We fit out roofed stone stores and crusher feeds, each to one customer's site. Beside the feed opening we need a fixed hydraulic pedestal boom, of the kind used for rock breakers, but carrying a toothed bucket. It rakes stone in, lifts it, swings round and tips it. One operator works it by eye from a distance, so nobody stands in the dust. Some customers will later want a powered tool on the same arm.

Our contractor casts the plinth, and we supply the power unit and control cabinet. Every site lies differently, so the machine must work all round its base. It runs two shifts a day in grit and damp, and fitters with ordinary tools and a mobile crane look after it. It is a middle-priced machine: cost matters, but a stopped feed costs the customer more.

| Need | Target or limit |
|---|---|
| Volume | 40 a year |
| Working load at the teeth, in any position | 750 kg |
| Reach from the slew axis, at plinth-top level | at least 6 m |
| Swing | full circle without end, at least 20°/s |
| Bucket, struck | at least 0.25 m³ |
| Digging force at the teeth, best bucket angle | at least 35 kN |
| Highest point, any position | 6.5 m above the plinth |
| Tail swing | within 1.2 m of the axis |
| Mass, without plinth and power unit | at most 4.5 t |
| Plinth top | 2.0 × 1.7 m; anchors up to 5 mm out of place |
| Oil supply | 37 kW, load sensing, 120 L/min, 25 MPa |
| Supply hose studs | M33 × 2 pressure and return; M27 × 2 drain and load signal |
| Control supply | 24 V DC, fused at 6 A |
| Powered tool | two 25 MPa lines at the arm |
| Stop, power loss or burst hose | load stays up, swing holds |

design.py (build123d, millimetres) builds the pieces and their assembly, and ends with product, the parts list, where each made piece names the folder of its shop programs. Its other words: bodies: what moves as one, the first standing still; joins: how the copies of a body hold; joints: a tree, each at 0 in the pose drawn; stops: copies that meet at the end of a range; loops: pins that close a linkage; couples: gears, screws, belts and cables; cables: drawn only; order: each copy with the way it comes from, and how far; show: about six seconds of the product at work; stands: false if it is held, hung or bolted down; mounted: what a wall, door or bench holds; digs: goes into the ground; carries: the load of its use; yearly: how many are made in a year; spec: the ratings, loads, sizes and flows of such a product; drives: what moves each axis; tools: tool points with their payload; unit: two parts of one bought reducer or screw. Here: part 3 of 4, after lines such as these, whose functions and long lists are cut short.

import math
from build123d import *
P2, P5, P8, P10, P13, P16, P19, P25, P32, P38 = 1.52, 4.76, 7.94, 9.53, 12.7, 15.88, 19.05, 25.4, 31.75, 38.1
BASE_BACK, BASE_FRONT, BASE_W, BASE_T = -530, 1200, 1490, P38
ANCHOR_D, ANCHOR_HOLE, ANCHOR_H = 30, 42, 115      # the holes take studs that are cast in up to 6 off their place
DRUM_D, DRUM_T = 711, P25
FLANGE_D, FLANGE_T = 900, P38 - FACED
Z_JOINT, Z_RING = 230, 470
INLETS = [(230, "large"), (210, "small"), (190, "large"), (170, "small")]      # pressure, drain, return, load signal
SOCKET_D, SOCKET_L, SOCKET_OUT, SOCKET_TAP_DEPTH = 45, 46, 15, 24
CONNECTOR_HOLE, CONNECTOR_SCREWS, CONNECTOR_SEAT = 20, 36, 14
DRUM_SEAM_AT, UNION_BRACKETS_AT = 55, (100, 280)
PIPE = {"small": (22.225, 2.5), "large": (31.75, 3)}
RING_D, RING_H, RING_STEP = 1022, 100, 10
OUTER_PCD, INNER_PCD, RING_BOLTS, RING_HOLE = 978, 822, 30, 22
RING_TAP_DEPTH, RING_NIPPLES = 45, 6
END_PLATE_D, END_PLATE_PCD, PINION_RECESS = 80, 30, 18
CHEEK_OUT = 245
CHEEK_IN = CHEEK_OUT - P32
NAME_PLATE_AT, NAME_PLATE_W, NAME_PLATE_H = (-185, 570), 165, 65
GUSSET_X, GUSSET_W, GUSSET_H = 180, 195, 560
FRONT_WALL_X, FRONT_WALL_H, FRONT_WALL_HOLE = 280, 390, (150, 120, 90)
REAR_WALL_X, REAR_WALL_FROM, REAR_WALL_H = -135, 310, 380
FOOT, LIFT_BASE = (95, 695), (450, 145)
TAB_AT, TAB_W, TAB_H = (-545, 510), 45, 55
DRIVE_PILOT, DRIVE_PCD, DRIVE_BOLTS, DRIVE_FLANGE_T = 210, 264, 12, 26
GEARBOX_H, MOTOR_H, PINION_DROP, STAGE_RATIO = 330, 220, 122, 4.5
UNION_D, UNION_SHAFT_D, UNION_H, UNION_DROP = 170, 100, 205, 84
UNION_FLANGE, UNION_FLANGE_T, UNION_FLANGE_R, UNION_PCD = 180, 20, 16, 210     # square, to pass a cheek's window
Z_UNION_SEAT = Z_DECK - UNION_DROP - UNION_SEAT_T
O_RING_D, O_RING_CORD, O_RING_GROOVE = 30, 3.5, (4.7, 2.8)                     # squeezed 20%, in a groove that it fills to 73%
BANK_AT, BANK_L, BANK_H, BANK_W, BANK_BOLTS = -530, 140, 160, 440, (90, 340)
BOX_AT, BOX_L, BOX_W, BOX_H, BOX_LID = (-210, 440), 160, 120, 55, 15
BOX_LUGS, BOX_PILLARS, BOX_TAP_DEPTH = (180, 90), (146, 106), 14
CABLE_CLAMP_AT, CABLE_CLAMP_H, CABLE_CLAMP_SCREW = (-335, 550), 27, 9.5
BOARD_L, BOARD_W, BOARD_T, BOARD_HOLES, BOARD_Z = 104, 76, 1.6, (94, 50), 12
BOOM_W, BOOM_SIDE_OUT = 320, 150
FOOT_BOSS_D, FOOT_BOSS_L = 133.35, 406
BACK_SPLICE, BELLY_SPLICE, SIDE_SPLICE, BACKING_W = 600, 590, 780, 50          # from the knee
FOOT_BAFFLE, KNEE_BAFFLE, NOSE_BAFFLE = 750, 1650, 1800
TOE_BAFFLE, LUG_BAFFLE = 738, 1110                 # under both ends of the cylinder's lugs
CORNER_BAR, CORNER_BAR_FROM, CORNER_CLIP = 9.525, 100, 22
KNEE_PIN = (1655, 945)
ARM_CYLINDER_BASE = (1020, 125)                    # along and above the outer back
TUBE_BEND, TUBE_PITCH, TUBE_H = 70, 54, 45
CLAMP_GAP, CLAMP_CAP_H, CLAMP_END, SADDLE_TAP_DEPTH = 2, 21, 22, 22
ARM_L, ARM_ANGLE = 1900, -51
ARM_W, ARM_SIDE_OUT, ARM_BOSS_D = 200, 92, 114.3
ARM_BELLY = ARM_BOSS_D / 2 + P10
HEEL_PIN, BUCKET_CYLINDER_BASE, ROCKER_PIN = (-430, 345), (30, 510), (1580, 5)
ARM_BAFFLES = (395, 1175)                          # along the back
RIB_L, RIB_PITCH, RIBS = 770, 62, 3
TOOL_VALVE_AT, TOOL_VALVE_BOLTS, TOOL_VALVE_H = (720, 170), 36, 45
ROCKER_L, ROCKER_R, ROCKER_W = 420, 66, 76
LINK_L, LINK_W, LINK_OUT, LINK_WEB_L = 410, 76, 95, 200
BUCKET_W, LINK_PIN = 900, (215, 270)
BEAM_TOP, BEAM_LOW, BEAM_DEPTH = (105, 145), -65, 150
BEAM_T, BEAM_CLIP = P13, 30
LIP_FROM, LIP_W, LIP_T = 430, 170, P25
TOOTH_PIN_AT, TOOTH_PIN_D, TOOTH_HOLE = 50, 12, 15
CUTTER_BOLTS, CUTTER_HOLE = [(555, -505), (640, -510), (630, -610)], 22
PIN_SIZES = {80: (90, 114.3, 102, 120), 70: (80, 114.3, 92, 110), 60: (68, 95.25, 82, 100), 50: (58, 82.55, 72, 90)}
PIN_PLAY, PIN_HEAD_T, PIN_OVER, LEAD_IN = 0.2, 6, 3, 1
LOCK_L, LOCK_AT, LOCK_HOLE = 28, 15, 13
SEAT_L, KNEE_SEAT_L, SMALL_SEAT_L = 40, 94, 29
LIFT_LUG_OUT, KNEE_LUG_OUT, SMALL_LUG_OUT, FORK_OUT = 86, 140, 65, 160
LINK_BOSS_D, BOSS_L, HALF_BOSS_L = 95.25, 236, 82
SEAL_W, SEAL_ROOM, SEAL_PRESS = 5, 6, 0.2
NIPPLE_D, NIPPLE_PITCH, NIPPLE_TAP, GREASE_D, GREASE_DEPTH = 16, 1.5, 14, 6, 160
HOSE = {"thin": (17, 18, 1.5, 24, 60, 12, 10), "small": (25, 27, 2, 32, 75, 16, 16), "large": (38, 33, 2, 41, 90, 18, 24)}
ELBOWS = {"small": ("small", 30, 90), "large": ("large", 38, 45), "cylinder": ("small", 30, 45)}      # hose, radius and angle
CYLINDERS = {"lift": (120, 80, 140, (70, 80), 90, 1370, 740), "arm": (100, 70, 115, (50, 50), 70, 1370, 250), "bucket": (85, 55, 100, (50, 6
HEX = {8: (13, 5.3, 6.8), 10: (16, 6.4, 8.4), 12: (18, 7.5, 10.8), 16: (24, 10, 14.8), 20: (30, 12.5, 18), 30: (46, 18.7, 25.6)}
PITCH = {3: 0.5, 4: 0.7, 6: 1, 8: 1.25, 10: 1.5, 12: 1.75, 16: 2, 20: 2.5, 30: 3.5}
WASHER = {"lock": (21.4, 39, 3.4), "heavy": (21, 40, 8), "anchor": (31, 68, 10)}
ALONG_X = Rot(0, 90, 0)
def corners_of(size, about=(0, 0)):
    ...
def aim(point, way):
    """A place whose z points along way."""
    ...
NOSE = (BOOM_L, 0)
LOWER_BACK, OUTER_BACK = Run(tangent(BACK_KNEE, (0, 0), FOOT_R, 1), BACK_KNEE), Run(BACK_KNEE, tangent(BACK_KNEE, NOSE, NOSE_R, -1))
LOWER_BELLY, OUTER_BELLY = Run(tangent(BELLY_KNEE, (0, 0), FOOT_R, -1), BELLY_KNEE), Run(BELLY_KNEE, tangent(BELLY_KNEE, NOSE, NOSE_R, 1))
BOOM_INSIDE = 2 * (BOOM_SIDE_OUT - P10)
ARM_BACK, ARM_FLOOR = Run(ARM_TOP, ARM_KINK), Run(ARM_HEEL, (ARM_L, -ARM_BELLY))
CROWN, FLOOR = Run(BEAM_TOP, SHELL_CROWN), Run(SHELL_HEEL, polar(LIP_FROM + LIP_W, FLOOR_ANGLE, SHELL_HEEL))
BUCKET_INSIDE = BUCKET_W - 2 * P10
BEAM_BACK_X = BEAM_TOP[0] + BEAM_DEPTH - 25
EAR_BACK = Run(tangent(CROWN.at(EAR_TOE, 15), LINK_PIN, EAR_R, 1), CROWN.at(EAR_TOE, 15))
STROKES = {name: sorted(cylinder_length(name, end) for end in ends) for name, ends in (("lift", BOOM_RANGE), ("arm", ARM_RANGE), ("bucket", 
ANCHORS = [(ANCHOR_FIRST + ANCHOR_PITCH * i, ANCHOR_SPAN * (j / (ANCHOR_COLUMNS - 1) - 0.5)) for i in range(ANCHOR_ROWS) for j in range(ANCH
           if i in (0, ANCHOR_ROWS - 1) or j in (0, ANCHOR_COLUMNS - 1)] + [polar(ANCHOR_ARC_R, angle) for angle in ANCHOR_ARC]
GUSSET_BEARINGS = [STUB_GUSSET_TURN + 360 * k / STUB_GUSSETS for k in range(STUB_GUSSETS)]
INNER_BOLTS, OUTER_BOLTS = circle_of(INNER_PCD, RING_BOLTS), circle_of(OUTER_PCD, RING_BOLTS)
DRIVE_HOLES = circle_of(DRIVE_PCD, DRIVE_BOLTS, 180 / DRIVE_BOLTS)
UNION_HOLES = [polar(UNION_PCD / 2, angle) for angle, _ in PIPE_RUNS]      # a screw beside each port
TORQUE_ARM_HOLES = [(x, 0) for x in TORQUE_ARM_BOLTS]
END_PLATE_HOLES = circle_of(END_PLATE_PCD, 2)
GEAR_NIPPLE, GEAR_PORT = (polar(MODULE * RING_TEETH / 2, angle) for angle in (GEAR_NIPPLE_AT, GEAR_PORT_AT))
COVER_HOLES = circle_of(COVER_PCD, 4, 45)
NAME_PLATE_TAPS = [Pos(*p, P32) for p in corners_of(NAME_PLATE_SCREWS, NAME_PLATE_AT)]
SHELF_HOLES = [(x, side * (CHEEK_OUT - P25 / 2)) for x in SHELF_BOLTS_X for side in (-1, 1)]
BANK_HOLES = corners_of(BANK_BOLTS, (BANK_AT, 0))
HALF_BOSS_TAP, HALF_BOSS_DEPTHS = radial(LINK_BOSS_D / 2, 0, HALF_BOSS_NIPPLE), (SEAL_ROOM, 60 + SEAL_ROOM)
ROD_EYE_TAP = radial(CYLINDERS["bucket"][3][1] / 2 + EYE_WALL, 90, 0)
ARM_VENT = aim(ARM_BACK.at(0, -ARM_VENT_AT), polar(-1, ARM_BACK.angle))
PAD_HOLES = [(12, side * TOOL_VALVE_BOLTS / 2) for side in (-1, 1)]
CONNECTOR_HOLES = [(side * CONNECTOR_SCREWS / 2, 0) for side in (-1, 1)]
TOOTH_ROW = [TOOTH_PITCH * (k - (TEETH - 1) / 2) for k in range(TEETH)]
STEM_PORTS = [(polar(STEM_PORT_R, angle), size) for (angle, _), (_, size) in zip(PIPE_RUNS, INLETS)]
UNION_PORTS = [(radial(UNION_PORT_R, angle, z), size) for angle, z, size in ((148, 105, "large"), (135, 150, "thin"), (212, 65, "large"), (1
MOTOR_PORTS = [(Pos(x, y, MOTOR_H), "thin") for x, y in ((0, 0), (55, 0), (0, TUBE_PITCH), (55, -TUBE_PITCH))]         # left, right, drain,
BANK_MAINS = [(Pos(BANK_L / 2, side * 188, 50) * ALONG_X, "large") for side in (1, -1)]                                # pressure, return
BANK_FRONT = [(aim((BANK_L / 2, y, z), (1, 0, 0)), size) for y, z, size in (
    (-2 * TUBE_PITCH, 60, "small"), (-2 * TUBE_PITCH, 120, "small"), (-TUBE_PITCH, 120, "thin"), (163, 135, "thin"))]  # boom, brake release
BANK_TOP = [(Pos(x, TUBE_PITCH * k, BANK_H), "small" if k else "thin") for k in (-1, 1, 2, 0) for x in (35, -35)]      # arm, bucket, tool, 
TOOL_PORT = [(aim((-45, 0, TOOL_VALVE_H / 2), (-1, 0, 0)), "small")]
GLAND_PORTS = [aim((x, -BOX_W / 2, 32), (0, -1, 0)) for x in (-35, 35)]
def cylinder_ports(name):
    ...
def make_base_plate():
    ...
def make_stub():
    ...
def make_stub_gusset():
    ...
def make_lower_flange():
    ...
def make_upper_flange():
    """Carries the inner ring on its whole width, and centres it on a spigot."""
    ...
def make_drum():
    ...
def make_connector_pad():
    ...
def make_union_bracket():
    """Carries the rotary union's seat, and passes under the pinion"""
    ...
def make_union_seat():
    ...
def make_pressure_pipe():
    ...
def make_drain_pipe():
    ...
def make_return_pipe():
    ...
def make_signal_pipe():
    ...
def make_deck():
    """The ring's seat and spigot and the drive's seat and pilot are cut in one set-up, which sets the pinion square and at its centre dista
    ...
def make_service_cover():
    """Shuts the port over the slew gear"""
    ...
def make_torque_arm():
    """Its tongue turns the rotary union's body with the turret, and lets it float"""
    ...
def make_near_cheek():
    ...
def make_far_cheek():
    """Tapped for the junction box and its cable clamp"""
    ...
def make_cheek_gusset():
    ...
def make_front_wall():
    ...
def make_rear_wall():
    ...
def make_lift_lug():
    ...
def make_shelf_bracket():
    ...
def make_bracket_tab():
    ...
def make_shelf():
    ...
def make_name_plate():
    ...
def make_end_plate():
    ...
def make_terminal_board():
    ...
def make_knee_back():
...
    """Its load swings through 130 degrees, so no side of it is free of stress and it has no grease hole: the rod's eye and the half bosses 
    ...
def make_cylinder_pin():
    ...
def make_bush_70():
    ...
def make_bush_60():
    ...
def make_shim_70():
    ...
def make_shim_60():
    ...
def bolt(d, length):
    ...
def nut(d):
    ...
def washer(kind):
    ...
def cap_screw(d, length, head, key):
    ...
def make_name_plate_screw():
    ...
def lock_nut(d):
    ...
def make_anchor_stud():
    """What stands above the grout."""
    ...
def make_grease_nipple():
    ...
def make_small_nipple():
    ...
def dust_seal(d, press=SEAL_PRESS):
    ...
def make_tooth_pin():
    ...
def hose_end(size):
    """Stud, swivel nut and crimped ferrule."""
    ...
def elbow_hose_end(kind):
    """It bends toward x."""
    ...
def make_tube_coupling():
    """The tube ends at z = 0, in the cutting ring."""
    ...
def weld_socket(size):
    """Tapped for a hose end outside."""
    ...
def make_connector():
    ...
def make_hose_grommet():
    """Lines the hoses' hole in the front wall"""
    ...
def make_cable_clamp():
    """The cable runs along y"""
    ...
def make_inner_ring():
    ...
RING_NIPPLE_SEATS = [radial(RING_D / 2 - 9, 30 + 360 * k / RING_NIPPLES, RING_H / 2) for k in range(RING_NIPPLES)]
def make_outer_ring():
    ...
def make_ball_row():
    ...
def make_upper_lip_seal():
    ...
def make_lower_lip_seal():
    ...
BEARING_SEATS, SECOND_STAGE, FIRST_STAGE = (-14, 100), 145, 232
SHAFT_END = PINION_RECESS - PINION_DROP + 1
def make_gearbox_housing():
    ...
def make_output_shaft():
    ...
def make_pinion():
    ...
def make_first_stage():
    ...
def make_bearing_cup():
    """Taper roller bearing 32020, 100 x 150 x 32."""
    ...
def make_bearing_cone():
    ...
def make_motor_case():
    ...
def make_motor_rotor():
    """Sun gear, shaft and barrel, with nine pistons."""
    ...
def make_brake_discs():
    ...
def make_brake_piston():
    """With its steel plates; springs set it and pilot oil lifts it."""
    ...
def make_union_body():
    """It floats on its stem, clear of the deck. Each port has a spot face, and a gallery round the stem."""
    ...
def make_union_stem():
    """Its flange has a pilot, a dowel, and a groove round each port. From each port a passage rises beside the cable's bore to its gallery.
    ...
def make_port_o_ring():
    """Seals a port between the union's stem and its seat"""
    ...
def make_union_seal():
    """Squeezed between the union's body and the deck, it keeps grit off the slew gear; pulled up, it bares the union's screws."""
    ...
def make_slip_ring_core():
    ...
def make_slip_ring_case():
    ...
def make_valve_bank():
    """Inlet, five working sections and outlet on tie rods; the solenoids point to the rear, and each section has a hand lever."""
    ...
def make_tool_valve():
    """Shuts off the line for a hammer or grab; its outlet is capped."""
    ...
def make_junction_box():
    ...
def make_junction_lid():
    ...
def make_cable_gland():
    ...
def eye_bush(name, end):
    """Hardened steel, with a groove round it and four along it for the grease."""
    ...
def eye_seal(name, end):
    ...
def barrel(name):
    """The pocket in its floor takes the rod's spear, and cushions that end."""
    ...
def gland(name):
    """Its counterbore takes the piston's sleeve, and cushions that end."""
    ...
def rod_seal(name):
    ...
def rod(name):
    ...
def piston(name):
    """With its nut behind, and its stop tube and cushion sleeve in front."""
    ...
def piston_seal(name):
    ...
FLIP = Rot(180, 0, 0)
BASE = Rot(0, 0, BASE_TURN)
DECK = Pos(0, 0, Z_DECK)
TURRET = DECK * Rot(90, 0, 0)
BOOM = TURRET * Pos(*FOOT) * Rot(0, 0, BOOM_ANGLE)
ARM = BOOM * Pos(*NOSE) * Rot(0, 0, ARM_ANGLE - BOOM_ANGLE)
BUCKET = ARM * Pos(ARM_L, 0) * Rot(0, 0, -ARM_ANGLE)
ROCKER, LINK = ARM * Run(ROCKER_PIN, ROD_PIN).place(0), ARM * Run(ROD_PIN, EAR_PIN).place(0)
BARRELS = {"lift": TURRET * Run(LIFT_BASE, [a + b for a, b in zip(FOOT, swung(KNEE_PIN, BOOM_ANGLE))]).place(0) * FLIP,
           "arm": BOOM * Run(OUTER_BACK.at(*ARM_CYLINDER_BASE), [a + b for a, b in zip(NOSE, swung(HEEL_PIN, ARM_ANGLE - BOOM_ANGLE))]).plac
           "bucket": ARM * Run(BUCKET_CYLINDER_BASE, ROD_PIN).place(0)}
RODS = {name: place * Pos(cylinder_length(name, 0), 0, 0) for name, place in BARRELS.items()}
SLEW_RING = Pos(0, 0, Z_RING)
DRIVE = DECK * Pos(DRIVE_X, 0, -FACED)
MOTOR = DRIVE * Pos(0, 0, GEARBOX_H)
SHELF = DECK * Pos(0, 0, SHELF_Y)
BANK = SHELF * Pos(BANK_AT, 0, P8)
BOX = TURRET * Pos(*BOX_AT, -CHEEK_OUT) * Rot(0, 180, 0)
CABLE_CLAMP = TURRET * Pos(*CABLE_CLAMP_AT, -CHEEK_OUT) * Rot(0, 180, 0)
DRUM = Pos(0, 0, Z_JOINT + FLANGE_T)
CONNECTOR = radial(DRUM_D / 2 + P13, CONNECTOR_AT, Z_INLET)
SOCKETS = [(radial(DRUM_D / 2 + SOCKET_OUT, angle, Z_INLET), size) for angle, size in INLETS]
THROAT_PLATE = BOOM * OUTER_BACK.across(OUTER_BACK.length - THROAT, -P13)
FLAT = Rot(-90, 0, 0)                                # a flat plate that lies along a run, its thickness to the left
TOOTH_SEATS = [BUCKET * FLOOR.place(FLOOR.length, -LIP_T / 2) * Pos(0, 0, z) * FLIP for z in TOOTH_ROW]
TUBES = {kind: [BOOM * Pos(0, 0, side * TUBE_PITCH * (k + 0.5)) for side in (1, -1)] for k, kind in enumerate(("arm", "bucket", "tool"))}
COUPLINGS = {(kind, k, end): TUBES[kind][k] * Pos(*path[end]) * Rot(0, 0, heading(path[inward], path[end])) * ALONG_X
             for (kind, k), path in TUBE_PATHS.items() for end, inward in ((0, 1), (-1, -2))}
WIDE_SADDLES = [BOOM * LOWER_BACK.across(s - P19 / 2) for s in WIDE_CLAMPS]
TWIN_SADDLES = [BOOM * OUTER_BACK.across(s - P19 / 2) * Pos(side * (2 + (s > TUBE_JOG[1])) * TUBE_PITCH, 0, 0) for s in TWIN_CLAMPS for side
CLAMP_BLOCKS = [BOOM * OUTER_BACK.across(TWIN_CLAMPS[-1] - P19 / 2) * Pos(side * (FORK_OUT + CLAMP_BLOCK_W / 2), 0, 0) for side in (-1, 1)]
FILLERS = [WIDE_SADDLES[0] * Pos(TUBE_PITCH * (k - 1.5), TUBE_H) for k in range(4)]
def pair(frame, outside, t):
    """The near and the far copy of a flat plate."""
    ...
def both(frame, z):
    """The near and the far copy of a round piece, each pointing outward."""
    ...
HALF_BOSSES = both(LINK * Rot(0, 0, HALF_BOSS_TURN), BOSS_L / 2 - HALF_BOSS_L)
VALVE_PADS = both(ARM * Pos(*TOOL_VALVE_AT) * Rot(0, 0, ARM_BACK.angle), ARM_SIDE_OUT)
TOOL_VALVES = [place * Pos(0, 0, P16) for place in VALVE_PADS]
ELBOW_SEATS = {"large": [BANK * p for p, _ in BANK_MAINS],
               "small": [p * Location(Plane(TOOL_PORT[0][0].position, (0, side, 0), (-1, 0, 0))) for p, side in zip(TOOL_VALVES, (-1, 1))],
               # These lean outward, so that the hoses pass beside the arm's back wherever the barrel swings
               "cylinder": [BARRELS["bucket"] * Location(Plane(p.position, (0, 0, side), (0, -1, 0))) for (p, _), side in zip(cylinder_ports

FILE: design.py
# Each pin: its place (the cross bolt lies along x), size, half span, length of its seats, and the body that it is fast to
PINS = {"foot": (TURRET * Pos(*FOOT), 70, CHEEK_OUT, SEAT_L, "turret"),
        "lift": (TURRET * Pos(*LIFT_BASE) * Rot(0, 0, 60), 70, LIFT_LUG_OUT, SEAT_L, "turret"),
        "elbow": (BOOM * Pos(*NOSE), 70, FORK_OUT, SEAT_L, "boom"),
        "knee": (BOOM * Pos(*KNEE_PIN) * Rot(0, 0, -30), 80, KNEE_LUG_OUT, KNEE_SEAT_L, "boom"),
        "rocker": (ROCKER * Rot(0, 0, 90), 60, FORK_OUT, SEAT_L, "rocker"),
        "rod": (ROCKER * Pos(ROCKER_L, 0), 60, FORK_OUT, SEAT_L, "rocker"),
        "tip": (BUCKET * Rot(0, 0, 270), 60, FORK_OUT, SEAT_L, "bucket"),
        "link": (BUCKET * Pos(*LINK_PIN) * Rot(0, 0, 60), 60, FORK_OUT, SEAT_L, "bucket"),
        "arm base": (BOOM * OUTER_BACK.place(*ARM_CYLINDER_BASE), 50, SMALL_LUG_OUT, SMALL_SEAT_L, "boom"),
        "heel": (ARM * Pos(*HEEL_PIN) * Rot(0, 0, 90), 50, SMALL_LUG_OUT, SMALL_SEAT_L, "arm"),
        "bucket base": (ARM * Pos(*BUCKET_CYLINDER_BASE), 50, SMALL_LUG_OUT, SMALL_SEAT_L, "arm")}
PINS_70, PINS_60, PINS_50 = ([key for key, entry in PINS.items() if entry[1] == d] for d in (70, 60, 50))
DRILLED_PINS = [key for key in PINS if key != "rod"]                                                        # those that carry a grease nipple
BUSHED = {"foot": "boom", "elbow": "arm", "rocker": "arm", "rod": "link", "tip": "arm", "link": "link"}      # the body that has the bushes


def on_pin(key, z=0):
    return PINS[key][0] * Pos(0, 0, PINS[key][2] + z)


def seats(key):
    place, _, half_span, length, _ = PINS[key]
    return both(place, half_span - length)


def in_boss(keys, depth):
    """Places at depth inside both mouths of a boss."""
    return [p for key in keys for p in both(PINS[key][0], (FOOT_BOSS_L if key == "foot" else BOSS_L) / 2 - depth)]


def in_eye(name, end):
    """Places for the two seals of a cylinder's base eye (0) or rod eye (1)."""
    return both((BARRELS, RODS)[end][name], CYLINDERS[name][4] / 2 - SEAL_ROOM)


def cross_bolt(key, side):
    place, d, half_span = PINS[key][:3]
    return place * Pos(side * PIN_SIZES[d][2] / 2, 0, -half_span - LOCK_AT) * Rot(0, 90 * side, 0)


# Every port that takes a straight hose end: what it belongs to, its body, place and size
PORTS = [*[("inlet", "base", p, size) for p, size in SOCKETS],
         *[("union", "turret", DECK * p, size) for p, size in UNION_PORTS],
         *[("motor", "turret", MOTOR * p, size) for p, size in MOTOR_PORTS],
         *[("bank", "turret", BANK * p, size) for p, size in BANK_FRONT + BANK_TOP],
         *[(name, f"{name} barrel", BARRELS[name] * p, size) for name in ("lift", "arm") for p, size in cylinder_ports(name)]]
Z_INNER_HEADS, Z_OUTER_HEADS = Z_RING - FLANGE_T - WASHER["heavy"][2], Z_RING + RING_STEP - WASHER["heavy"][2]
FLANGE_GRIP = FLANGE_T + WASHER["lock"][2]

if __name__ == "__main__":
    lock_washer, heavy_washer, anchor_washer, anchor_nut, stud = washer("lock"), washer("heavy"), washer("anchor"), nut(30), make_anchor_stud()
    outer_bolt, inner_bolt, flange_bolt, cutter_bolt, nut_20 = bolt(20, 130), bolt(20, 80), bolt(20, 100), bolt(20, 65), nut(20)
    drive_screw, short_bolt, bank_bolt, clamp_bolt, valve_bolt = cap_screw(16, 55, 24, 14), bolt(12, 30), bolt(10, 25), bolt(8, 40), bolt(8, 60)
    torque_bolt, cover_screw, connector_screw, name_plate_screw = bolt(12, 40), bolt(8, 20), cap_screw(6, 25, 10, 5), make_name_plate_screw()
    box_screw, lid_screw, board_screw = cap_screw(6, 16, 10, 5), cap_screw(4, 25, 7, 3), cap_screw(3, 8, 5.5, 2.5)
    cross_bolts, cross_nut, cutter_nut = {d: bolt(12, size[3]) for d, size in PIN_SIZES.items()}, lock_nut(12), lock_nut(20)
    nipple, small_nipple, coupling, cable_gland = make_grease_nipple(), make_small_nipple(), make_tube_coupling(), make_cable_gland()
    ends, elbows = {size: hose_end(size) for size in HOSE}, {kind: elbow_hose_end(kind) for kind in ELBOWS}
    sockets, union_bolt, o_ring = {size: weld_socket(size) for size in PIPE}, cap_screw(12, 45, 18, 10), make_port_o_ring()
    union_bracket, elbow_collar, beam_baffle = make_union_bracket(), make_elbow_collar(), make_beam_baffle()
    eye_seals = {(name, end): eye_seal(name, end) for name in CYLINDERS for end in (0, 1)}
    stub_gusset, lower_flange, cheek_gusset, lift_lug, bracket = make_stub_gusset(), make_lower_flange(), make_cheek_gusset(), make_lift_lug(), make_shelf_bracket()
    cup, cone = make_bearing_cup(), make_bearing_cone()
    knee_side, outer_side, foot_doubler, fork, backing = make_knee_side(), make_outer_side(), make_foot_doubler(), make_fork_plate(), make_backing_strip()
    knee_lug, cylinder_lug, arm_tube, filler = make_knee_lug(), make_cylinder_lug(), make_arm_tube(), make_clamp_filler()
    wide_saddle, wide_cap, twin_saddle, twin_cap = make_wide_saddle(), make_wide_cap(), make_twin_saddle(), make_twin_cap()
    arm_side, arm_doubler, heel, rib, pad, tool_valve = make_arm_side(), make_arm_doubler(), make_heel_plate(), make_arm_rib(), make_valve_pad(), make_tool_valve()
    rocker, link_plate, link_boss, half_boss = make_rocker(), make_link_plate(), make_link_boss(), make_half_boss()
    bucket_side, wear_plate, strap, cutter, ear = make_bucket_side(), make_side_wear_plate(), make_wear_strap(), make_side_cutter(), make_ear()
    adapter, tooth, tooth_pin = make_adapter(), make_tooth(), make_tooth_pin()
    seat_70, seat_60, seat_50 = make_seat_70(), make_seat_60(), make_seat_50()
    lock_70, lock_60, lock_50 = make_lock_seat_70(), make_lock_seat_60(), make_lock_seat_50()
    linkage_pin, cylinder_pin = make_linkage_pin(), make_cylinder_pin()
    bush_70, bush_60, seal_70, seal_60, shim_70, shim_60 = make_bush_70(), make_bush_60(), dust_seal(70), dust_seal(60), make_shim_70(), make_shim_60()
    back_bar, belly_bar, vent_screw, clamp_block = make_back_bar(), make_belly_bar(), bolt(8, 12), make_clamp_block()
    side_splice = BOOM * OUTER_BACK.place(SIDE_SPLICE, -240)

    assembly = Compound(children=[
        BASE * make_base_plate(),  # Base plate-1
        *[BASE * Pos(*p) * stud for p in ANCHORS],  # Anchor stud
        *[BASE * Pos(*p, BASE_T) * anchor_washer for p in ANCHORS],  # Anchor washer
        *[BASE * Pos(*p, BASE_T + WASHER["anchor"][2] + k * HEX[30][2]) * Rot(0, 0, 30 * k) * anchor_nut for k in (0, 1) for p in ANCHORS],  # Anchor nut
        Pos(0, 0, BASE_T) * make_stub(),  # Stub-1
        *[Rot(0, 0, angle) * Pos(DRUM_D / 2, P16 / 2, BASE_T) * Rot(90, 0, 0) * stub_gusset for angle in GUSSET_BEARINGS],  # Stub gusset
        Pos(0, 0, Z_JOINT - FLANGE_T) * lower_flange,  # Lower flange-1
        Pos(0, 0, Z_JOINT + FLANGE_T) * FLIP * lower_flange,  # Lower flange-2
        DRUM * make_drum(),  # Drum-1
        Pos(0, 0, Z_RING - FLANGE_T) * make_upper_flange(),  # Upper flange-1
        *[Rot(0, 0, angle) * Pos(0, P25 / 2, 0) * Rot(90, 0, 0) * union_bracket for angle in UNION_BRACKETS_AT],  # Union bracket
        *[p * sockets[size] for p, size in SOCKETS if size == "large"],  # Large socket
        *[p * sockets[size] for p, size in SOCKETS if size == "small"],  # Small socket
        Pos(0, 0, Z_UNION_SEAT) * make_union_seat(),  # Union seat-1
        make_pressure_pipe(),  # Pressure pipe-1
        make_drain_pipe(),  # Drain pipe-1
        make_return_pipe(),  # Return pipe-1
        make_signal_pipe(),  # Signal pipe-1
        CONNECTOR * Pos(0, 0, -P13) * make_connector_pad(),  # Connector pad-1
        CONNECTOR * make_connector(),  # Connector-1
        *[CONNECTOR * Pos(*p, CONNECTOR_SEAT) * connector_screw for p in CONNECTOR_HOLES],  # Connector screw
        *[Pos(*p, z) * lock_washer for z in (Z_JOINT - FLANGE_GRIP, Z_JOINT + FLANGE_T) for p in INNER_BOLTS],  # Flange washer
        *[Pos(*p, Z_JOINT - FLANGE_GRIP) * FLIP * flange_bolt for p in INNER_BOLTS],  # Flange bolt
        *[Pos(*p, Z_JOINT + FLANGE_GRIP) * nut_20 for p in INNER_BOLTS],  # Flange nut

        SLEW_RING * make_inner_ring(),  # Inner ring-1
        SLEW_RING * make_outer_ring(),  # Outer ring-1
        SLEW_RING * make_ball_row(),  # Ball row-1
        SLEW_RING * make_upper_lip_seal(),  # Upper lip seal-1
        SLEW_RING * make_lower_lip_seal(),  # Lower lip seal-1
        *[SLEW_RING * p * small_nipple for p in RING_NIPPLE_SEATS],  # Ring nipple
        *[Pos(*p, Z_INNER_HEADS) * heavy_washer for p in INNER_BOLTS],  # Ring washer
        *[Pos(*p, Z_INNER_HEADS) * FLIP * inner_bolt for p in INNER_BOLTS],  # Inner ring bolt
        *[Pos(*p, Z_OUTER_HEADS) * heavy_washer for p in OUTER_BOLTS],  # Heavy washer
        *[Pos(*p, Z_OUTER_HEADS) * FLIP * outer_bolt for p in OUTER_BOLTS],  # Outer ring bolt

        DECK * Pos(0, 0, -P38) * make_deck(),  # Deck-1
        DECK * Pos(*GEAR_NIPPLE) * small_nipple,  # Gear nipple-1
        DECK * Pos(*GEAR_PORT) * make_service_cover(),  # Service cover-1
        *[DECK * Pos(*GEAR_PORT) * Pos(*p, P5) * cover_screw for p in COVER_HOLES],  # Cover screw
        TURRET * Pos(0, 0, CHEEK_IN) * make_near_cheek(),  # Near cheek-1
        TURRET * Pos(0, 0, -CHEEK_OUT) * make_far_cheek(),  # Far cheek-1
        *[TURRET * Pos(GUSSET_X - side * P19 / 2, 0, -side * CHEEK_OUT) * Rot(0, 90 * side, 0) * cheek_gusset for side in (-1, 1)],  # Cheek gusset
        TURRET * Pos(FRONT_WALL_X, 0) * ALONG_X * make_front_wall(),  # Front wall-1
        TURRET * Pos(FRONT_WALL_X, FRONT_WALL_HOLE[1], FRONT_WALL_HOLE[0]) * ALONG_X * make_hose_grommet(),  # Hose grommet-1
        TURRET * Pos(REAR_WALL_X, REAR_WALL_FROM) * ALONG_X * make_rear_wall(),  # Rear wall-1
        *[p * lift_lug for p in pair(TURRET, LIFT_LUG_OUT, P32)],  # Lift lug
        *[p * bracket for p in pair(TURRET, CHEEK_OUT, P25)],  # Shelf bracket
        TURRET * Pos(*NAME_PLATE_AT, CHEEK_OUT) * make_name_plate(),  # Name plate-1
        *[TURRET * Pos(0, 0, CHEEK_IN + P2) * p * name_plate_screw for p in NAME_PLATE_TAPS],  # Name plate screw
        TURRET * Pos(*TAB_AT, CHEEK_OUT) * make_bracket_tab(),  # Bracket tab-1
        SHELF * make_shelf(),  # Shelf-1
        *[SHELF * Pos(*p, P8) * short_bolt for p in SHELF_HOLES],  # Shelf bolt
        BANK * make_valve_bank(),  # Valve bank-1
        *[SHELF * Pos(*p) * FLIP * bank_bolt for p in BANK_HOLES],  # Bank bolt

        DRIVE * make_gearbox_housing(),  # Gearbox housing-1
        DRIVE * make_output_shaft(),  # Output shaft-1
        DRIVE * make_first_stage(),  # First stage-1
        *[p * cup for p in (DRIVE * Pos(0, 0, BEARING_SEATS[0]), DRIVE * Pos(0, 0, BEARING_SEATS[1] + 32) * FLIP)],  # Bearing cup
        *[p * cone for p in (DRIVE * Pos(0, 0, BEARING_SEATS[0]), DRIVE * Pos(0, 0, BEARING_SEATS[1] + 32) * FLIP)],  # Bearing cone
        MOTOR * make_motor_case(),  # Motor case-1
        MOTOR * make_motor_rotor(),  # Motor rotor-1
        MOTOR * make_brake_discs(),  # Brake discs-1
        MOTOR * make_brake_piston(),  # Brake piston-1
        DRIVE * Pos(0, 0, -PINION_DROP) * make_pinion(),  # Pinion-1
        DRIVE * Pos(0, 0, PINION_RECESS - PINION_DROP - P10) * make_end_plate(),  # End plate-1
        *[DRIVE * Pos(*p, PINION_RECESS - PINION_DROP - P10) * FLIP * short_bolt for p in END_PLATE_HOLES],  # End plate bolt
        *[DRIVE * Pos(*p, DRIVE_FLANGE_T) * drive_screw for p in DRIVE_HOLES],  # Drive screw

        DECK * make_union_body(),  # Union body-1
        DECK * make_union_stem(),  # Union stem-1
        DECK * make_slip_ring_case(),  # Slip ring case-1
        DECK * make_slip_ring_core(),  # Slip ring core-1
        *[DECK * Pos(*p, O_RING_GROOVE[1] / 2 - UNION_DROP) * o_ring for p, _ in STEM_PORTS],  # Port O-ring
        *[DECK * Pos(*p, UNION_FLANGE_T - UNION_DROP) * union_bolt for p in UNION_HOLES],  # Union bolt
        DECK * make_union_seal(),  # Union seal-1
        DECK * make_torque_arm(),  # Torque arm-1
        *[DECK * Pos(*p, P16) * torque_bolt for p in TORQUE_ARM_HOLES],  # Torque arm bolt
        BOX * make_junction_box(),  # Junction box-1
        BOX * Pos(0, 0, BOX_H) * make_junction_lid(),  # Junction lid-1
        BOX * Pos(0, 0, BOARD_Z) * make_terminal_board(),  # Terminal board-1
        *[BOX * Pos(*p, 4) * box_screw for p in corners_of(BOX_LUGS)],  # Box screw
        *[BOX * Pos(*p, BOX_H + BOX_LID) * lid_screw for p in corners_of(BOX_PILLARS)],  # Lid screw
        *[BOX * Pos(*p, BOARD_Z + BOARD_T) * board_screw for p in corners_of(BOARD_HOLES)],  # Board screw
        *[BOX * p * cable_gland for p in GLAND_PORTS],  # Cable gland
        CABLE_CLAMP * make_cable_clamp(),  # Cable clamp-1
        CABLE_CLAMP * Pos(CABLE_CLAMP_SCREW, 0, CABLE_CLAMP_H) * cap_screw(6, 35, 10, 5),  # Cable clamp screw-1

        BOOM * make_knee_back(),  # Knee back-1
        BOOM * make_knee_belly(),  # Knee belly-1
        BOOM * OUTER_BACK.place(0, -P13) * FLAT * make_outer_back(),  # Outer back-1
        BOOM * OUTER_BELLY.place(0) * FLAT * make_outer_belly(),  # Outer belly-1
        *[p * knee_side for p in pair(BOOM, BOOM_SIDE_OUT, P10)],  # Knee side
        *[p * outer_side for p in pair(BOOM, BOOM_SIDE_OUT, P10)],  # Outer side
        *[p * foot_doubler for p in pair(BOOM, BOOM_SIDE_OUT + P8, P8)],  # Foot doubler
        *[p * fork for p in pair(BOOM, FORK_OUT, P25)],  # Fork plate
        BOOM * OUTER_BACK.place(BACK_SPLICE, -P13 - P8) * FLAT * backing,  # Backing strip-1
        BOOM * OUTER_BELLY.place(BELLY_SPLICE, P13) * FLAT * backing,  # Backing strip-2
        *[p * backing for p in pair(side_splice, BOOM_INSIDE / 2, P8)],  # Backing strip
        *[BOOM * Pos(0, 0, side * (BOOM_INSIDE - CORNER_BAR) / 2) * back_bar for side in (1, -1)],  # Back bar
        *[BOOM * Pos(0, 0, side * (BOOM_INSIDE - CORNER_BAR) / 2) * belly_bar for side in (1, -1)],  # Belly bar
        BOOM * LOWER_BACK.across(FOOT_BAFFLE, -P13) * make_foot_baffle(),  # Foot baffle-1
        BOOM * LOWER_BACK.across(KNEE_BAFFLE, -P13) * make_knee_baffle(),  # Knee baffle-1
        BOOM * OUTER_BACK.across(TOE_BAFFLE, -P13) * make_toe_baffle(),  # Toe baffle-1
        BOOM * OUTER_BACK.across(LUG_BAFFLE, -P13) * make_lug_baffle(),  # Lug baffle-1
        BOOM * OUTER_BACK.across(NOSE_BAFFLE, -P13) * make_nose_baffle(),  # Nose baffle-1
        THROAT_PLATE * make_throat_plate(),  # Throat plate-1
        THROAT_PLATE * Pos(*THROAT_VENT, P10) * vent_screw,  # Vent screw-1
        BOOM * Pos(0, 0, -FOOT_BOSS_L / 2) * make_foot_boss(),  # Foot boss-1
        *[p * knee_lug for p in pair(BOOM, KNEE_LUG_OUT, P25)],  # Knee lug
        *[p * cylinder_lug for p in pair(BOOM * OUTER_BACK.place(0), SMALL_LUG_OUT, P19)],  # Cylinder lug
        *[p * arm_tube for p in TUBES["arm"]],  # Arm tube
        TUBES["bucket"][0] * make_near_bucket_tube(),  # Near bucket tube-1
        TUBES["bucket"][1] * make_far_bucket_tube(),  # Far bucket tube-1
        TUBES["tool"][0] * make_near_tool_tube(),  # Near tool tube-1
        TUBES["tool"][1] * make_far_tool_tube(),  # Far tool tube-1
        *[p * filler for p in FILLERS],  # Clamp filler
        *[p * coupling for p in COUPLINGS.values()],  # Tube coupling
        *[p * wide_saddle for p in WIDE_SADDLES],  # Wide saddle
        *[p * wide_cap for p in WIDE_SADDLES],  # Wide cap
        *[p * twin_saddle for p in TWIN_SADDLES],  # Twin saddle
        *[p * twin_cap for p in TWIN_SADDLES],  # Twin cap
        *[p * clamp_block for p in CLAMP_BLOCKS],  # Clamp block
        *[p * q * clamp_bolt for places, n in ((WIDE_SADDLES, 6), (TWIN_SADDLES, 2)) for p in places for q in clamp_bolts(n, TUBE_H + CLAMP_CAP_H)],  # Clamp bolt

        ARM * make_arm_belly(),  # Arm belly-1
        ARM * ARM_VENT * vent_screw,  # Vent screw-2
        ARM * make_arm_back(),  # Arm back-1
        *[p * arm_side for p in pair(ARM, ARM_SIDE_OUT, P10)],  # Arm side
        *[p * arm_doubler for p in pair(ARM, ARM_SIDE_OUT + P8, P8)],  # Arm doubler
        ARM * ARM_BACK.across(ARM_BAFFLES[0], -P10) * make_root_baffle(),  # Root baffle-1
        ARM * ARM_BACK.across(ARM_BAFFLES[1], -P10) * make_tip_baffle(),  # Tip baffle-1
        ARM * Pos(0, 0, -BOSS_L / 2) * make_elbow_boss(),  # Elbow boss-1
        *[p * elbow_collar for p in both(ARM, ARM_W / 2)],  # Elbow collar
        ARM * Pos(ARM_L, 0, -BOSS_L / 2) * make_tip_boss(),  # Tip boss-1
        ARM * Pos(*ROCKER_PIN, -BOSS_L / 2) * link_boss,  # Link boss-1
        *[p * heel for p in pair(ARM, SMALL_LUG_OUT, P19)],  # Heel plate
        *[ARM * Pos(ARM_L - RIB_L, -ARM_BELLY, RIB_PITCH * (k - (RIBS - 1) / 2)) * rib for k in range(RIBS)],  # Arm rib
        *[p * pad for p in VALVE_PADS],  # Valve pad
        *[p * tool_valve for p in TOOL_VALVES],  # Tool valve
        *[p * Pos(*q, TOOL_VALVE_H) * valve_bolt for p in TOOL_VALVES for q in PAD_HOLES],  # Valve bolt

        *[p * rocker for p in pair(ROCKER, FORK_OUT, P25)],  # Rocker
        *[p * link_plate for p in pair(LINK, LINK_OUT, P25)],  # Link plate
        LINK * Pos(LINK_L / 2, -P16 / 2) * FLAT * make_link_web(),  # Link web-1
        LINK * Pos(LINK_L, 0, -BOSS_L / 2) * link_boss,  # Link boss-2
        *[p * half_boss for p in HALF_BOSSES],  # Half boss
        *[p * HALF_BOSS_TAP * small_nipple for p in HALF_BOSSES],  # Link nipple

        BUCKET * make_bucket_shell(),  # Bucket shell-1
        BUCKET * make_bucket_beam(),  # Bucket beam-1
        BUCKET * Pos(BEAM_BACK_X, BEAM_LOW + BEAM_T) * ALONG_X * make_beam_back(),  # Beam back-1
        *[p * beam_baffle for p in pair(BUCKET, FORK_OUT - (P25 - P16) / 2, P16)],  # Beam baffle
        *[p * bucket_side for p in pair(BUCKET, BUCKET_W / 2, P10)],  # Bucket side
        *[p * wear_plate for p in pair(BUCKET, BUCKET_W / 2 + P10, P10)],  # Side wear plate
        *[p * cutter for p in pair(BUCKET, BUCKET_W / 2 + P10 + P19, P19)],  # Side cutter
        *[p * cutter_bolt for q in CUTTER_BOLTS for p in both(BUCKET * Pos(*q), BUCKET_W / 2 + P10 + P19)],  # Cutter bolt
        *[p * FLIP * cutter_nut for q in CUTTER_BOLTS for p in both(BUCKET * Pos(*q), BUCKET_INSIDE / 2)],  # Cutter nut
        *[BUCKET * Pos(0, 0, z) * strap for z in TOOTH_ROW],  # Wear strap
        BUCKET * FLOOR.place(LIP_FROM) * Rot(90, 0, 0) * Rot(0, 0, -90) * make_lip(),  # Lip-1
        *[p * ear for p in pair(BUCKET, FORK_OUT, P25)],  # Ear
        BUCKET * EAR_BACK.place(0) * FLAT * make_ear_bridge(),  # Ear bridge-1
        *[p * adapter for p in TOOTH_SEATS],  # Adapter
        *[p * tooth for p in TOOTH_SEATS],  # Tooth
        *[p * Pos(TOOTH_PIN_AT, 0, 0) * tooth_pin for p in TOOTH_SEATS],  # Tooth pin

        BARRELS["lift"] * barrel("lift"),  # Lift barrel-1
        BARRELS["lift"] * gland("lift"),  # Lift gland-1
        BARRELS["lift"] * rod_seal("lift"),  # Lift rod seal-1
        RODS["lift"] * rod("lift"),  # Lift rod-1
        RODS["lift"] * piston("lift"),  # Lift piston-1
        RODS["lift"] * piston_seal("lift"),  # Lift piston seal-1
        BARRELS["lift"] * eye_bush("lift", 0),  # Lift base bush-1
        RODS["lift"] * eye_bush("lift", 1),  # Lift rod bush-1
        *[p * eye_seals["lift", 0] for p in in_eye("lift", 0)],  # Lift base dust seal
        *[p * eye_seals["lift", 1] for p in in_eye("lift", 1)],  # Lift rod dust seal
        BARRELS["arm"] * barrel("arm"),  # Arm barrel-1
        BARRELS["arm"] * gland("arm"),  # Arm gland-1
        BARRELS["arm"] * rod_seal("arm"),  # Arm rod seal-1
        RODS["arm"] * rod("arm"),  # Arm rod-1
        RODS["arm"] * piston("arm"),  # Arm piston-1
        RODS["arm"] * piston_seal("arm"),  # Arm piston seal-1
        BARRELS["arm"] * eye_bush("arm", 0),  # Arm base bush-1
        RODS["arm"] * eye_bush("arm", 1),  # Arm rod bush-1
        *[p * eye_seals["arm", 0] for p in in_eye("arm", 0)],  # Arm base dust seal
        *[p * eye_seals["arm", 1] for p in in_eye("arm", 1)],  # Arm rod dust seal
        BARRELS["bucket"] * barrel("bucket"),  # Bucket barrel-1
        BARRELS["bucket"] * gland("bucket"),  # Bucket gland-1
        BARRELS["bucket"] * rod_seal("bucket"),  # Bucket rod seal-1
        RODS["bucket"] * rod("bucket"),  # Bucket rod-1
        RODS["bucket"] * piston("bucket"),  # Bucket piston-1
        RODS["bucket"] * piston_seal("bucket"),  # Bucket piston seal-1
        BARRELS["bucket"] * eye_bush("bucket", 0),  # Bucket base bush-1
        RODS["bucket"] * eye_bush("bucket", 1),  # Bucket rod bush-1
        *[p * eye_seals["bucket", 0] for p in in_eye("bucket", 0)],  # Bucket base dust seal
        *[p * eye_seals["bucket", 1] for p in in_eye("bucket", 1)],  # Bucket rod dust seal
        RODS["bucket"] * ROD_EYE_TAP * small_nipple,  # Rod nipple-1

        *[seats(key)[0] * seat_70 for key in ("foot", "lift")],  # Seat 70
        *[seats(key)[1] * lock_70 for key in ("foot", "lift")],  # Lock seat 70
        seats("elbow")[0] * seat_70,  # Fork seat-1
        seats("elbow")[1] * lock_70,  # Fork lock seat-1
        seats("knee")[0] * make_knee_seat(),  # Knee seat-1
        seats("knee")[1] * make_knee_lock_seat(),  # Knee lock seat-1
        *[seats(key)[0] * seat_60 for key in ("rocker", "rod")],  # Seat 60
        *[seats(key)[1] * lock_60 for key in ("rocker", "rod")],  # Lock seat 60
        *[seats(key)[0] * seat_60 for key in ("tip", "link")],  # Ear seat
        *[seats(key)[1] * lock_60 for key in ("tip", "link")],  # Ear lock seat
        *[seats(key)[0] * seat_50 for key in PINS_50],  # Seat 50
        *[seats(key)[1] * lock_50 for key in PINS_50],  # Lock seat 50
        on_pin("foot") * make_foot_pin(),  # Foot pin-1
        on_pin("lift") * make_lift_pin(),  # Lift pin-1
        on_pin("elbow") * make_elbow_pin(),  # Elbow pin-1
        on_pin("knee") * make_knee_pin(),  # Knee pin-1
        *[on_pin(key) * linkage_pin for key in PINS_60 if key in DRILLED_PINS],  # Linkage pin
        on_pin("rod") * make_rod_pin(),  # Rod pin-1
        *[on_pin(key) * cylinder_pin for key in PINS_50],  # Cylinder pin
        *[on_pin(key, PIN_HEAD_T) * nipple for key in DRILLED_PINS],  # Grease nipple
        cross_bolt("knee", 1) * cross_bolts[80],  # Cross bolt 80-1
        *[cross_bolt(key, 1) * cross_bolts[70] for key in PINS_70],  # Cross bolt 70
        *[cross_bolt(key, 1) * cross_bolts[60] for key in PINS_60],  # Cross bolt 60
        *[cross_bolt(key, 1) * cross_bolts[50] for key in PINS_50],  # Cross bolt 50
        *[cross_bolt(key, -1) * cross_nut for key in PINS],  # Lock nut
        *[p * bush_70 for p in in_boss(["foot", "elbow"], SEAL_ROOM + 70)],  # Bush 70
        *[p * bush_60 for p in in_boss(PINS_60, SEAL_ROOM + 60)],  # Bush 60
        *[p * seal_70 for p in in_boss(["foot", "elbow"], SEAL_ROOM)],  # Dust seal 70
        *[p * seal_60 for p in in_boss(PINS_60, SEAL_ROOM) + [q * FLIP for q in in_boss(["rod"], HALF_BOSS_L - SEAL_ROOM)]],  # Dust seal 60
        *[p * Pos(0, 0, -P2) * shim_70 for key in ("foot", "elbow") for p in seats(key)],  # Shim 70
        *[p * Pos(0, 0, -P2) * shim_60 for key in PINS_60 for p in seats(key)],  # Shim 60
        *[p * ends[size] for _, _, p, size in PORTS if size == "large"],  # Large hose end
        *[p * ends[size] for _, _, p, size in PORTS if size == "small"],  # Small hose end
        *[p * ends[size] for _, _, p, size in PORTS if size == "thin"],  # Thin hose end
        *[p * elbows["large"] for p in ELBOW_SEATS["large"]],  # Large hose elbow
        *[p * elbows["small"] for p in ELBOW_SEATS["small"]],  # Small hose elbow
        *[p * elbows["cylinder"] for p in ELBOW_SEATS["cylinder"]],  # Cylinder hose elbow
    ])


# ---------------------------------------------------------------- pieces
ORANGE, GREY, BLACK, BARE, ZINC = "#f4512c paint", "#d9d5cc paint", "black paint", "#5e4c42 paint", "zinc steel"
BUCKET_GREY, S355, WEAR_STEEL = "#b9b8ae paint", "structural steel S355", "wear steel 450 HB"


def made(material, finish, *names):
    return {name: {"folder": name.lower().replace(" ", "_"), "material": material, "finish": finish} for name in names}


def bought(name, material, finish, grams, threads=()):
    return {"bought": name, "material": material, "finish": finish, "grams": grams, **({"threads": list(threads)} if threads else {})}


def thread(place, d, depth, pitch=None, male=False):
    return {"male": male, "d": d, "pitch": pitch or PITCH[d], "from": list(place.position), "to": list((place * Pos(0, 0, -depth)).position)}


def port_threads(ports):
    return [thread(place, HOSE[size][1], HOSE[size][5] + 4, HOSE[size][2]) for place, size in ports]


def stud_name(size):
    return f"M{HOSE[size][1]} x {HOSE[size][2]}"


def stud_thread(size):
    return [thread(Pos(), HOSE[size][1], HOSE[size][5], HOSE[size][2], True)]


def cylinder_pieces(name, grams):
    bore, rod_d = CYLINDERS[name][:2]
    unit = (f"double-acting hydraulic cylinder {bore}/{rod_d} x {STROKES[name][1] - STROKES[name][0]:.0f}, 25 MPa, cushioned at both ends, "
            "with counterbalance valve, and hardened bushes and dust seals in both eyes")
    rubber, hard = ("rubber NBR", "black rubber"), ("bearing steel 100Cr6", "steel")
    parts = (("barrel", "steel", BLACK), ("gland", "steel", BLACK), ("rod seal", *rubber), ("rod", "steel", "chrome"), ("piston", "steel", "steel"),
             ("piston seal", *rubber), ("base bush", *hard), ("rod bush", *hard), ("base dust seal", *rubber), ("rod dust seal", *rubber))
    threads = {"barrel": port_threads(cylinder_ports(name)), "rod": [thread(ROD_EYE_TAP, 10, 10, 1)] if name == "bucket" else []}
    return {f"{name.capitalize()} {part}": bought(unit, material, finish, mass, threads.get(part, ()))
            for (part, material, finish), mass in zip(parts, grams)}


RING_UNIT = "four-point ball slewing bearing 014.40.900, internal gear m10 z74, centring bores 778 and 901 H9, with lip seals"
DRIVE_UNIT = "slew drive: axial piston motor 63 cm3 with spring-set disc brake and two-stage planetary gearbox 20.25 : 1"
UNION_UNIT = "rotary union, 4 passages, 25 MPa, flange-mounted on O-rings, with 14-way slip ring 24 V 10 A"
TOOTH_SYSTEM = "side-pin bucket tooth system for 25 mm lips"
BOX_UNIT = "die-cast junction box 160 x 120 x 70 with clear lid, IP66"

PIECES = {
    **made(S355, BARE, "Base plate", "Stub", "Stub gusset"),
    **made(S355, GREY, "Lower flange", "Drum", "Service cover", "Connector pad", "Upper flange", "Torque arm", "Deck", "Near cheek", "Far cheek",
           "Cheek gusset", "Front wall", "Rear wall", "Lift lug", "Shelf bracket", "Bracket tab", "Shelf",
           "Union bracket", "Union seat", "Pressure pipe", "Drain pipe", "Return pipe", "Signal pipe"),
    **made(S355, ORANGE, "Knee back", "Knee belly", "Outer back", "Outer belly", "Knee side", "Outer side", "Foot doubler", "Fork plate", "Backing strip",
           "Back bar", "Belly bar",
           "Foot baffle", "Knee baffle", "Toe baffle", "Lug baffle", "Nose baffle", "Throat plate", "Foot boss", "Knee lug", "Cylinder lug", "Knee seat",
           "Knee lock seat",
           "Arm tube", "Near bucket tube", "Far bucket tube", "Near tool tube", "Far tool tube", "Clamp filler", "Clamp block",
           "Wide saddle", "Twin saddle", "Twin cap", "Arm belly", "Arm back", "Arm side", "Arm doubler", "Root baffle", "Tip baffle", "Elbow boss", "Tip boss",
           "Link boss", "Heel plate", "Elbow collar",
           "Arm rib", "Valve pad", "Rocker", "Link plate", "Link web", "Half boss", "Seat 50", "Lock seat 50"),
    **made(S355, GREY, "Seat 70", "Lock seat 70"), **made(S355, ORANGE, "Seat 60", "Lock seat 60"),
    "Fork seat": made(S355, ORANGE, "Seat 70")["Seat 70"], "Fork lock seat": made(S355, ORANGE, "Lock seat 70")["Lock seat 70"],
    "Ear seat": made(S355, BUCKET_GREY, "Seat 60")["Seat 60"], "Ear lock seat": made(S355, BUCKET_GREY, "Lock seat 60")["Lock seat 60"],
    **made(S355, ZINC, "Wide cap", "End plate"),
    **made(S355, BUCKET_GREY, "Bucket shell", "Bucket beam", "Beam back", "Beam baffle", "Bucket side", "Ear", "Ear bridge"),
    **made(WEAR_STEEL, BUCKET_GREY, "Side wear plate", "Side cutter", "Wear strap", "Lip"),
    **made("alloy steel 42CrMo4", "steel", "Foot pin", "Lift pin", "Elbow pin", "Knee pin", "Linkage pin", "Rod pin", "Cylinder pin"),
    **made("phosphor bronze", "bronze", "Bush 70", "Bush 60"), **made("stainless steel 304", "stainless steel", "Shim 70", "Shim 60", "Name plate"),
    **made("FR4", "green plastic", "Terminal board"),

    # Bolts from M12 up are class 10.9. Those of ring and flange are drawn to 170 kN, the drive's screws to 110 kN, the union's to 55 kN, the clamps' to 13 N m.
    # Every screw in a tapped hole has threadlocker, the flange bolts have wedge-locking washers, and the anchors have jam nuts.
    # Hose studs seal on a captive ring, nipples by their taper.
    **{name: {"bought": size} for name, size in {
        "Flange bolt": "ISO4017 M20x100", "Flange nut": "ISO4032 M20", "Inner ring bolt": "ISO4017 M20x80", "Outer ring bolt": "ISO4017 M20x130",
        "Connector screw": "ISO4762 M6x25", "Cover screw": "ISO4017 M8x20", "Vent screw": "ISO4017 M8x12", "Cable clamp screw": "ISO4762 M6x35",
        "Shelf bolt": "ISO4017 M12x30", "Bank bolt": "ISO4017 M10x25", "End plate bolt": "ISO4017 M12x30",
        "Drive screw": "ISO4762 M16x55", "Torque arm bolt": "ISO4017 M12x40", "Name plate screw": "ISO7380 M4x8",
        "Union bolt": "ISO4762 M12x45", "Box screw": "ISO4762 M6x16", "Lid screw": "ISO4762 M4x25", "Board screw": "ISO4762 M3x8",
        "Clamp bolt": "ISO4017 M8x40",
        "Valve bolt": "ISO4017 M8x60", "Cutter bolt": "ISO4017 M20x65", "Cutter nut": "ISO7040 M20", "Lock nut": "ISO7040 M12",
        **{f"Cross bolt {d}": f"ISO4017 M12x{size[3]}" for d, size in PIN_SIZES.items()}}.items()},
    "Anchor stud": bought("anchor stud M30, class 8.8, cast into the plinth", "steel", ZINC, 580, [thread(Pos(0, 0, ANCHOR_H), 30, ANCHOR_H, male=True)]),
    "Anchor washer": bought("heavy washer 31 x 68 x 10 (DIN 7349)", "steel", ZINC, 226),
    **{name: bought("heavy washer 21 x 40 x 8, hardened (DIN 7349)", "steel", ZINC, 57) for name in ("Ring washer", "Heavy washer")},
    "Flange washer": bought("wedge-locking washer 21.4 x 39 x 3.4, hardened (DIN 25201-4)", "steel", ZINC, 21),
    "Anchor nut": bought("hexagon nut M30, class 8 (ISO 4032)", "steel", ZINC, 225, [thread(FLIP, 30, HEX[30][2])]),
    "Grease nipple": bought("grease nipple M16 x 1.5 (DIN 71412)", "steel", ZINC, 20, [thread(Pos(), NIPPLE_D, 8, NIPPLE_PITCH, True)]),
    **{name: bought("grease nipple M10 x 1 (DIN 71412)", "steel", "blackened steel", 7, [thread(Pos(), 10, 6, 1, True)])
       for name in ("Ring nipple", "Link nipple", "Rod nipple", "Gear nipple")},
    "Dust seal 70": bought("pin dust seal 70 x 80 x 5", "rubber NBR", "black rubber", 8),
    "Dust seal 60": bought("pin dust seal 60 x 70 x 5", "rubber NBR", "black rubber", 7),
    "Adapter": bought(f"weld-on adapter of a {TOOTH_SYSTEM}, low-carbon cast steel, quenched and tempered to 360 HB", "cast steel", BUCKET_GREY, 3700),
    "Tooth": bought(f"tooth of a {TOOTH_SYSTEM}, cast alloy steel, hardened to 50 HRC", "alloy steel 42CrMo4", GREY, 3400),
    "Tooth pin": bought("spring pin 12 x 70 (ISO 8752)", "spring steel", "blackened steel", 40),
    **{f"{size.capitalize()} hose end": bought(f"crimped hose end with 24 degree cone and stud {stud_name(size)}, 25 MPa", "steel", ZINC, grams, stud_thread(size))
       for size, grams in zip(HOSE, (180, 380, 750))},
    **{f"{kind.capitalize()} hose elbow": bought(f"crimped {angle} degree hose end with 24 degree cone and stud {stud_name(size)}, 25 MPa", "steel", ZINC,
                                                 grams, stud_thread(size)) for (kind, (size, _, angle)), grams in zip(ELBOWS.items(), (500, 850, 440))},
    **{f"{size.capitalize()} socket": bought(f"weld-in bulkhead socket {stud_name(size)} to socket-weld pipe, 25 MPa", "mild steel S235", GREY, grams,
                                             [thread(Pos(), HOSE[size][1], SOCKET_TAP_DEPTH, HOSE[size][2])]) for size, grams in zip(PIPE, (400, 290))},
    "Tube coupling": bought("cutting ring coupling, 7/8 inch tube to crimped hose, 25 MPa", "steel", ZINC, 350),
    "Connector": bought("heavy-duty plug and socket, 14 poles, keyed, 24 V 10 A, IP65", "aluminium", "grey paint", 300),
    "Hose grommet": bought("open grommet for a 90 mm hole in 19 mm plate", "rubber EPDM", "black rubber", 90),

    "Union seal": bought("sponge rubber ring 164 x 256 x 20", "rubber EPDM", "black rubber", 300),
    "Port O-ring": bought("O-ring 30 x 3.5, 90 Shore A", "rubber NBR", "black rubber", 1.3),
    "Cable clamp": bought("single clamp for 10 mm (DIN 3015-1, group 1)", "PP", "black plastic", 15),
    "Cable gland": bought("cable gland M20 x 1.5, IP68", "PA6", "black plastic", 12, [thread(Pos(), 20, 6, 1.5, True)]),

    "Inner ring": bought(RING_UNIT, "alloy steel 42CrMo4", GREY, 114000, [thread(aim((*p, 0), (0, 0, -1)), 20, RING_TAP_DEPTH) for p in INNER_BOLTS]),
    "Outer ring": bought(RING_UNIT, "alloy steel 42CrMo4", GREY, 105000, [thread(p, 10, 10, 1) for p in RING_NIPPLE_SEATS]),
    "Ball row": bought(RING_UNIT, "bearing steel 100Cr6", "steel", 16000),
    "Upper lip seal": bought(RING_UNIT, "rubber NBR", "black rubber", 150), "Lower lip seal": bought(RING_UNIT, "rubber NBR", "black rubber", 150),
    "Gearbox housing": bought(DRIVE_UNIT, "ductile iron", BLACK, 49000),
    "Output shaft": bought(DRIVE_UNIT, "steel", "steel", 20400, [thread(aim((*p, SHAFT_END), (0, 0, -1)), 12, 26) for p in END_PLATE_HOLES]),
    "Pinion": bought("slew drive pinion m10 z14, case hardened, spline 8 x 56 x 65 (ISO 14)", "case-hardening steel 16MnCr5", "steel", 8900),
    "First stage": bought(DRIVE_UNIT, "steel", "steel", 8000), "Bearing cup": bought(DRIVE_UNIT, "steel", "steel", 700),
    "Bearing cone": bought(DRIVE_UNIT, "steel", "steel", 1200),
    "Motor case": bought(DRIVE_UNIT, "ductile iron", BLACK, 25000, port_threads(MOTOR_PORTS)), "Motor rotor": bought(DRIVE_UNIT, "steel", "steel", 7600),
    "Brake discs": bought(DRIVE_UNIT, "steel", "bronze", 800), "Brake piston": bought(DRIVE_UNIT, "steel", "steel", 3800),
    "Union body": bought(UNION_UNIT, "ductile iron", BLACK, 22400, port_threads(UNION_PORTS)),
    "Union stem": bought(UNION_UNIT, "steel", "steel", 23000),
    "Slip ring case": bought(UNION_UNIT, "aluminium", BLACK, 2300), "Slip ring core": bought(UNION_UNIT, "brass", "brass", 500),
    "Valve bank": bought("load-sensing proportional valve bank, 5 sections and brake release, own pilot supply, 120 L/min, 25 MPa, "
                         "11 prewired solenoids 24 V 0.8 A", "cast iron", "dark grey paint", 62000,
                         port_threads(BANK_MAINS + BANK_FRONT + BANK_TOP)
                         + [thread(aim((*p, 0), (0, 0, -1)), 10, 20) for p in corners_of(BANK_BOLTS)]),
    "Tool valve": bought("high-pressure ball valve DN16 with cap, 25 MPa", "steel", ORANGE, 1700, port_threads(TOOL_PORT)),
    "Junction box": bought(BOX_UNIT, "aluminium", "grey paint", 620, [thread(Pos(*p, BOX_H), 4, 12) for p in corners_of(BOX_PILLARS)]
                           + [thread(Pos(*p, BOARD_Z), 3, 8) for p in corners_of(BOARD_HOLES)] + [thread(p, 20, 6, 1.5) for p in GLAND_PORTS]),
    "Junction lid": bought(BOX_UNIT, "PC", "clear", 135),
    **cylinder_pieces("lift", (54400, 6700, 23, 56800, 7700, 30, 670, 770, 8, 9)),
    **cylinder_pieces("arm", (36300, 4400, 21, 41000, 5600, 26, 360, 360, 6, 6)),
    **cylinder_pieces("bucket", (25900, 3700, 17, 21800, 3200, 21, 360, 430, 6, 7)),
}


# ---------------------------------------------------------------- copies, by name
def copies(name, count=2, first=1):
    return [f"{name}-{k}" for k in range(first, first + count)]


def one(*names):
    return [f"{name}-1" for name in names]


def hose_ends(owner):
    return [f"{size.capitalize()} hose end-{sum(p[3] == size for p in PORTS[:k + 1])}" for k, (name, _, _, size) in enumerate(PORTS) if name == owner]


def cylinder_parts(name, *parts):
    return one(*[f"{name.capitalize()} {part}" for part in parts])


def barrel_parts(name):
    return cylinder_parts(name, "barrel", "gland", "rod seal", "base bush") + copies(f"{name.capitalize()} base dust seal")


def rod_parts(name):
    return cylinder_parts(name, "rod", "piston", "piston seal", "rod bush") + copies(f"{name.capitalize()} rod dust seal")


PIPE_COPIES = one("Pressure pipe", "Drain pipe", "Return pipe", "Signal pipe")
SOCKET_COPIES = [f"{size.capitalize()} socket-{k // 2 + 1}" for k, (_, size) in enumerate(INLETS)]
PIN_COPY = dict(zip(PINS, one("Foot pin", "Lift pin", "Elbow pin", "Knee pin", "Linkage pin", "Rod pin") + copies("Linkage pin", 2, 2) + copies("Cylinder pin", 3)))
SEAT_COPIES = dict(zip(PINS, zip(copies("Seat 70") + one("Fork seat", "Knee seat") + copies("Seat 60") + copies("Ear seat") + copies("Seat 50", 3),
                                 copies("Lock seat 70") + one("Fork lock seat",
                                         "Knee lock seat") + copies("Lock seat 60") + copies("Ear lock seat") + copies("Lock seat 50", 3))))
SEAT_PLATES = dict(zip(PINS, [one("Near cheek", "Far cheek"), *[copies(name) for name in (
    "Lift lug", "Fork plate", "Knee lug", "Rocker", "Rocker", "Ear", "Ear", "Cylinder lug", "Heel plate", "Heel plate")]]))
BOLT_COPY = dict(zip(PINS, copies("Cross bolt 70", 3) + one("Cross bolt 80") + copies("Cross bolt 60", 4) + copies("Cross bolt 50", 3)))
NUT_COPY, NIPPLE_COPY = dict(zip(PINS, copies("Lock nut", len(PINS)))), dict(zip(DRILLED_PINS, copies("Grease nipple", len(DRILLED_PINS))))
BOSS_COPIES = dict(zip(BUSHED, [["Foot boss-1"] * 2, ["Elbow boss-1"] * 2, ["Link boss-1"] * 2, copies("Half boss"), ["Tip boss-1"] * 2, ["Link boss-2"] * 2]))
INNER_SEALS = copies("Dust seal 60", 2, 9)


def in_joint(key, part):
    """The near and the far bush, dust seal or shim of a joint."""
    d = PINS[key][1]
    return copies(f"{part} {d}", 2, 1 + 2 * [k for k in BUSHED if PINS[k][1] == d].index(key))


def pin_parts(body):
    fixed = [c for key in PINS if PINS[key][4] == body for c in (PIN_COPY[key], *SEAT_COPIES[key], BOLT_COPY[key], NUT_COPY[key],
                                                                 *(in_joint(key, "Shim") if key in BUSHED else ()))]
    fixed += [NIPPLE_COPY[key] for key in DRILLED_PINS if PINS[key][4] == body]
    return fixed + [c for key in BUSHED if BUSHED[key] == body for c in in_joint(key, "Bush") + in_joint(key, "Dust seal")]


def pairs(*names):
    return [copy for name in names for copy in copies(name)]


TUBE_COPIES = copies("Arm tube") + one("Near bucket tube", "Far bucket tube", "Near tool tube", "Far tool tube")
FILLER_COPIES = copies("Clamp filler", len(FILLERS))
BOOM_BAFFLES = one("Foot baffle", "Knee baffle", "Toe baffle", "Lug baffle", "Nose baffle")
WIDE, TWIN = len(WIDE_SADDLES), len(TWIN_SADDLES)
CLAMP_BOLT_COPIES = copies("Clamp bolt", 3 * WIDE + TWIN)
DRIVE_PARTS = one("Gearbox housing", "Output shaft", "First stage", "Motor case", "Motor rotor", "Brake discs", "Brake piston") + pairs("Bearing cup",
                                                                                                                                        "Bearing cone")
BODIES = {
    "base": one("Base plate"),
    "turret": [*one("Deck", "Outer ring", "Ball row", "Lower lip seal", "Near cheek", "Far cheek", "Front wall", "Rear wall", "Name plate", "Shelf",
                    "Valve bank", "Gearbox housing", "Motor case",
                    "Brake piston", "Union body", "Slip ring case", "Junction box", "Junction lid", "Terminal board", "Hose grommet", "Cable clamp",
                    "Cable clamp screw", "Gear nipple", "Service cover", "Torque arm", "Union seal", "Bracket tab"),
               *pairs("Cheek gusset", "Lift lug", "Shelf bracket", "Bearing cup", "Cable gland", "Torque arm bolt", "Large hose elbow"),
               *[c for name in ("Shelf bolt", "Bank bolt", "Cover screw", "Name plate screw", "Box screw", "Lid screw", "Board screw") for c in copies(name, 4)],
               *copies("Drive screw", DRIVE_BOLTS),
               *copies("Ring nipple", RING_NIPPLES), *copies("Outer ring bolt", RING_BOLTS), *copies("Heavy washer", RING_BOLTS),
               *hose_ends("union"), *hose_ends("motor"), *hose_ends("bank"), *pin_parts("turret")],
    "pinion": [*one("Output shaft", "Pinion", "End plate"), *pairs("Bearing cone", "End plate bolt")],
    "first stage": one("First stage"),
    "motor rotor": one("Motor rotor", "Brake discs"),
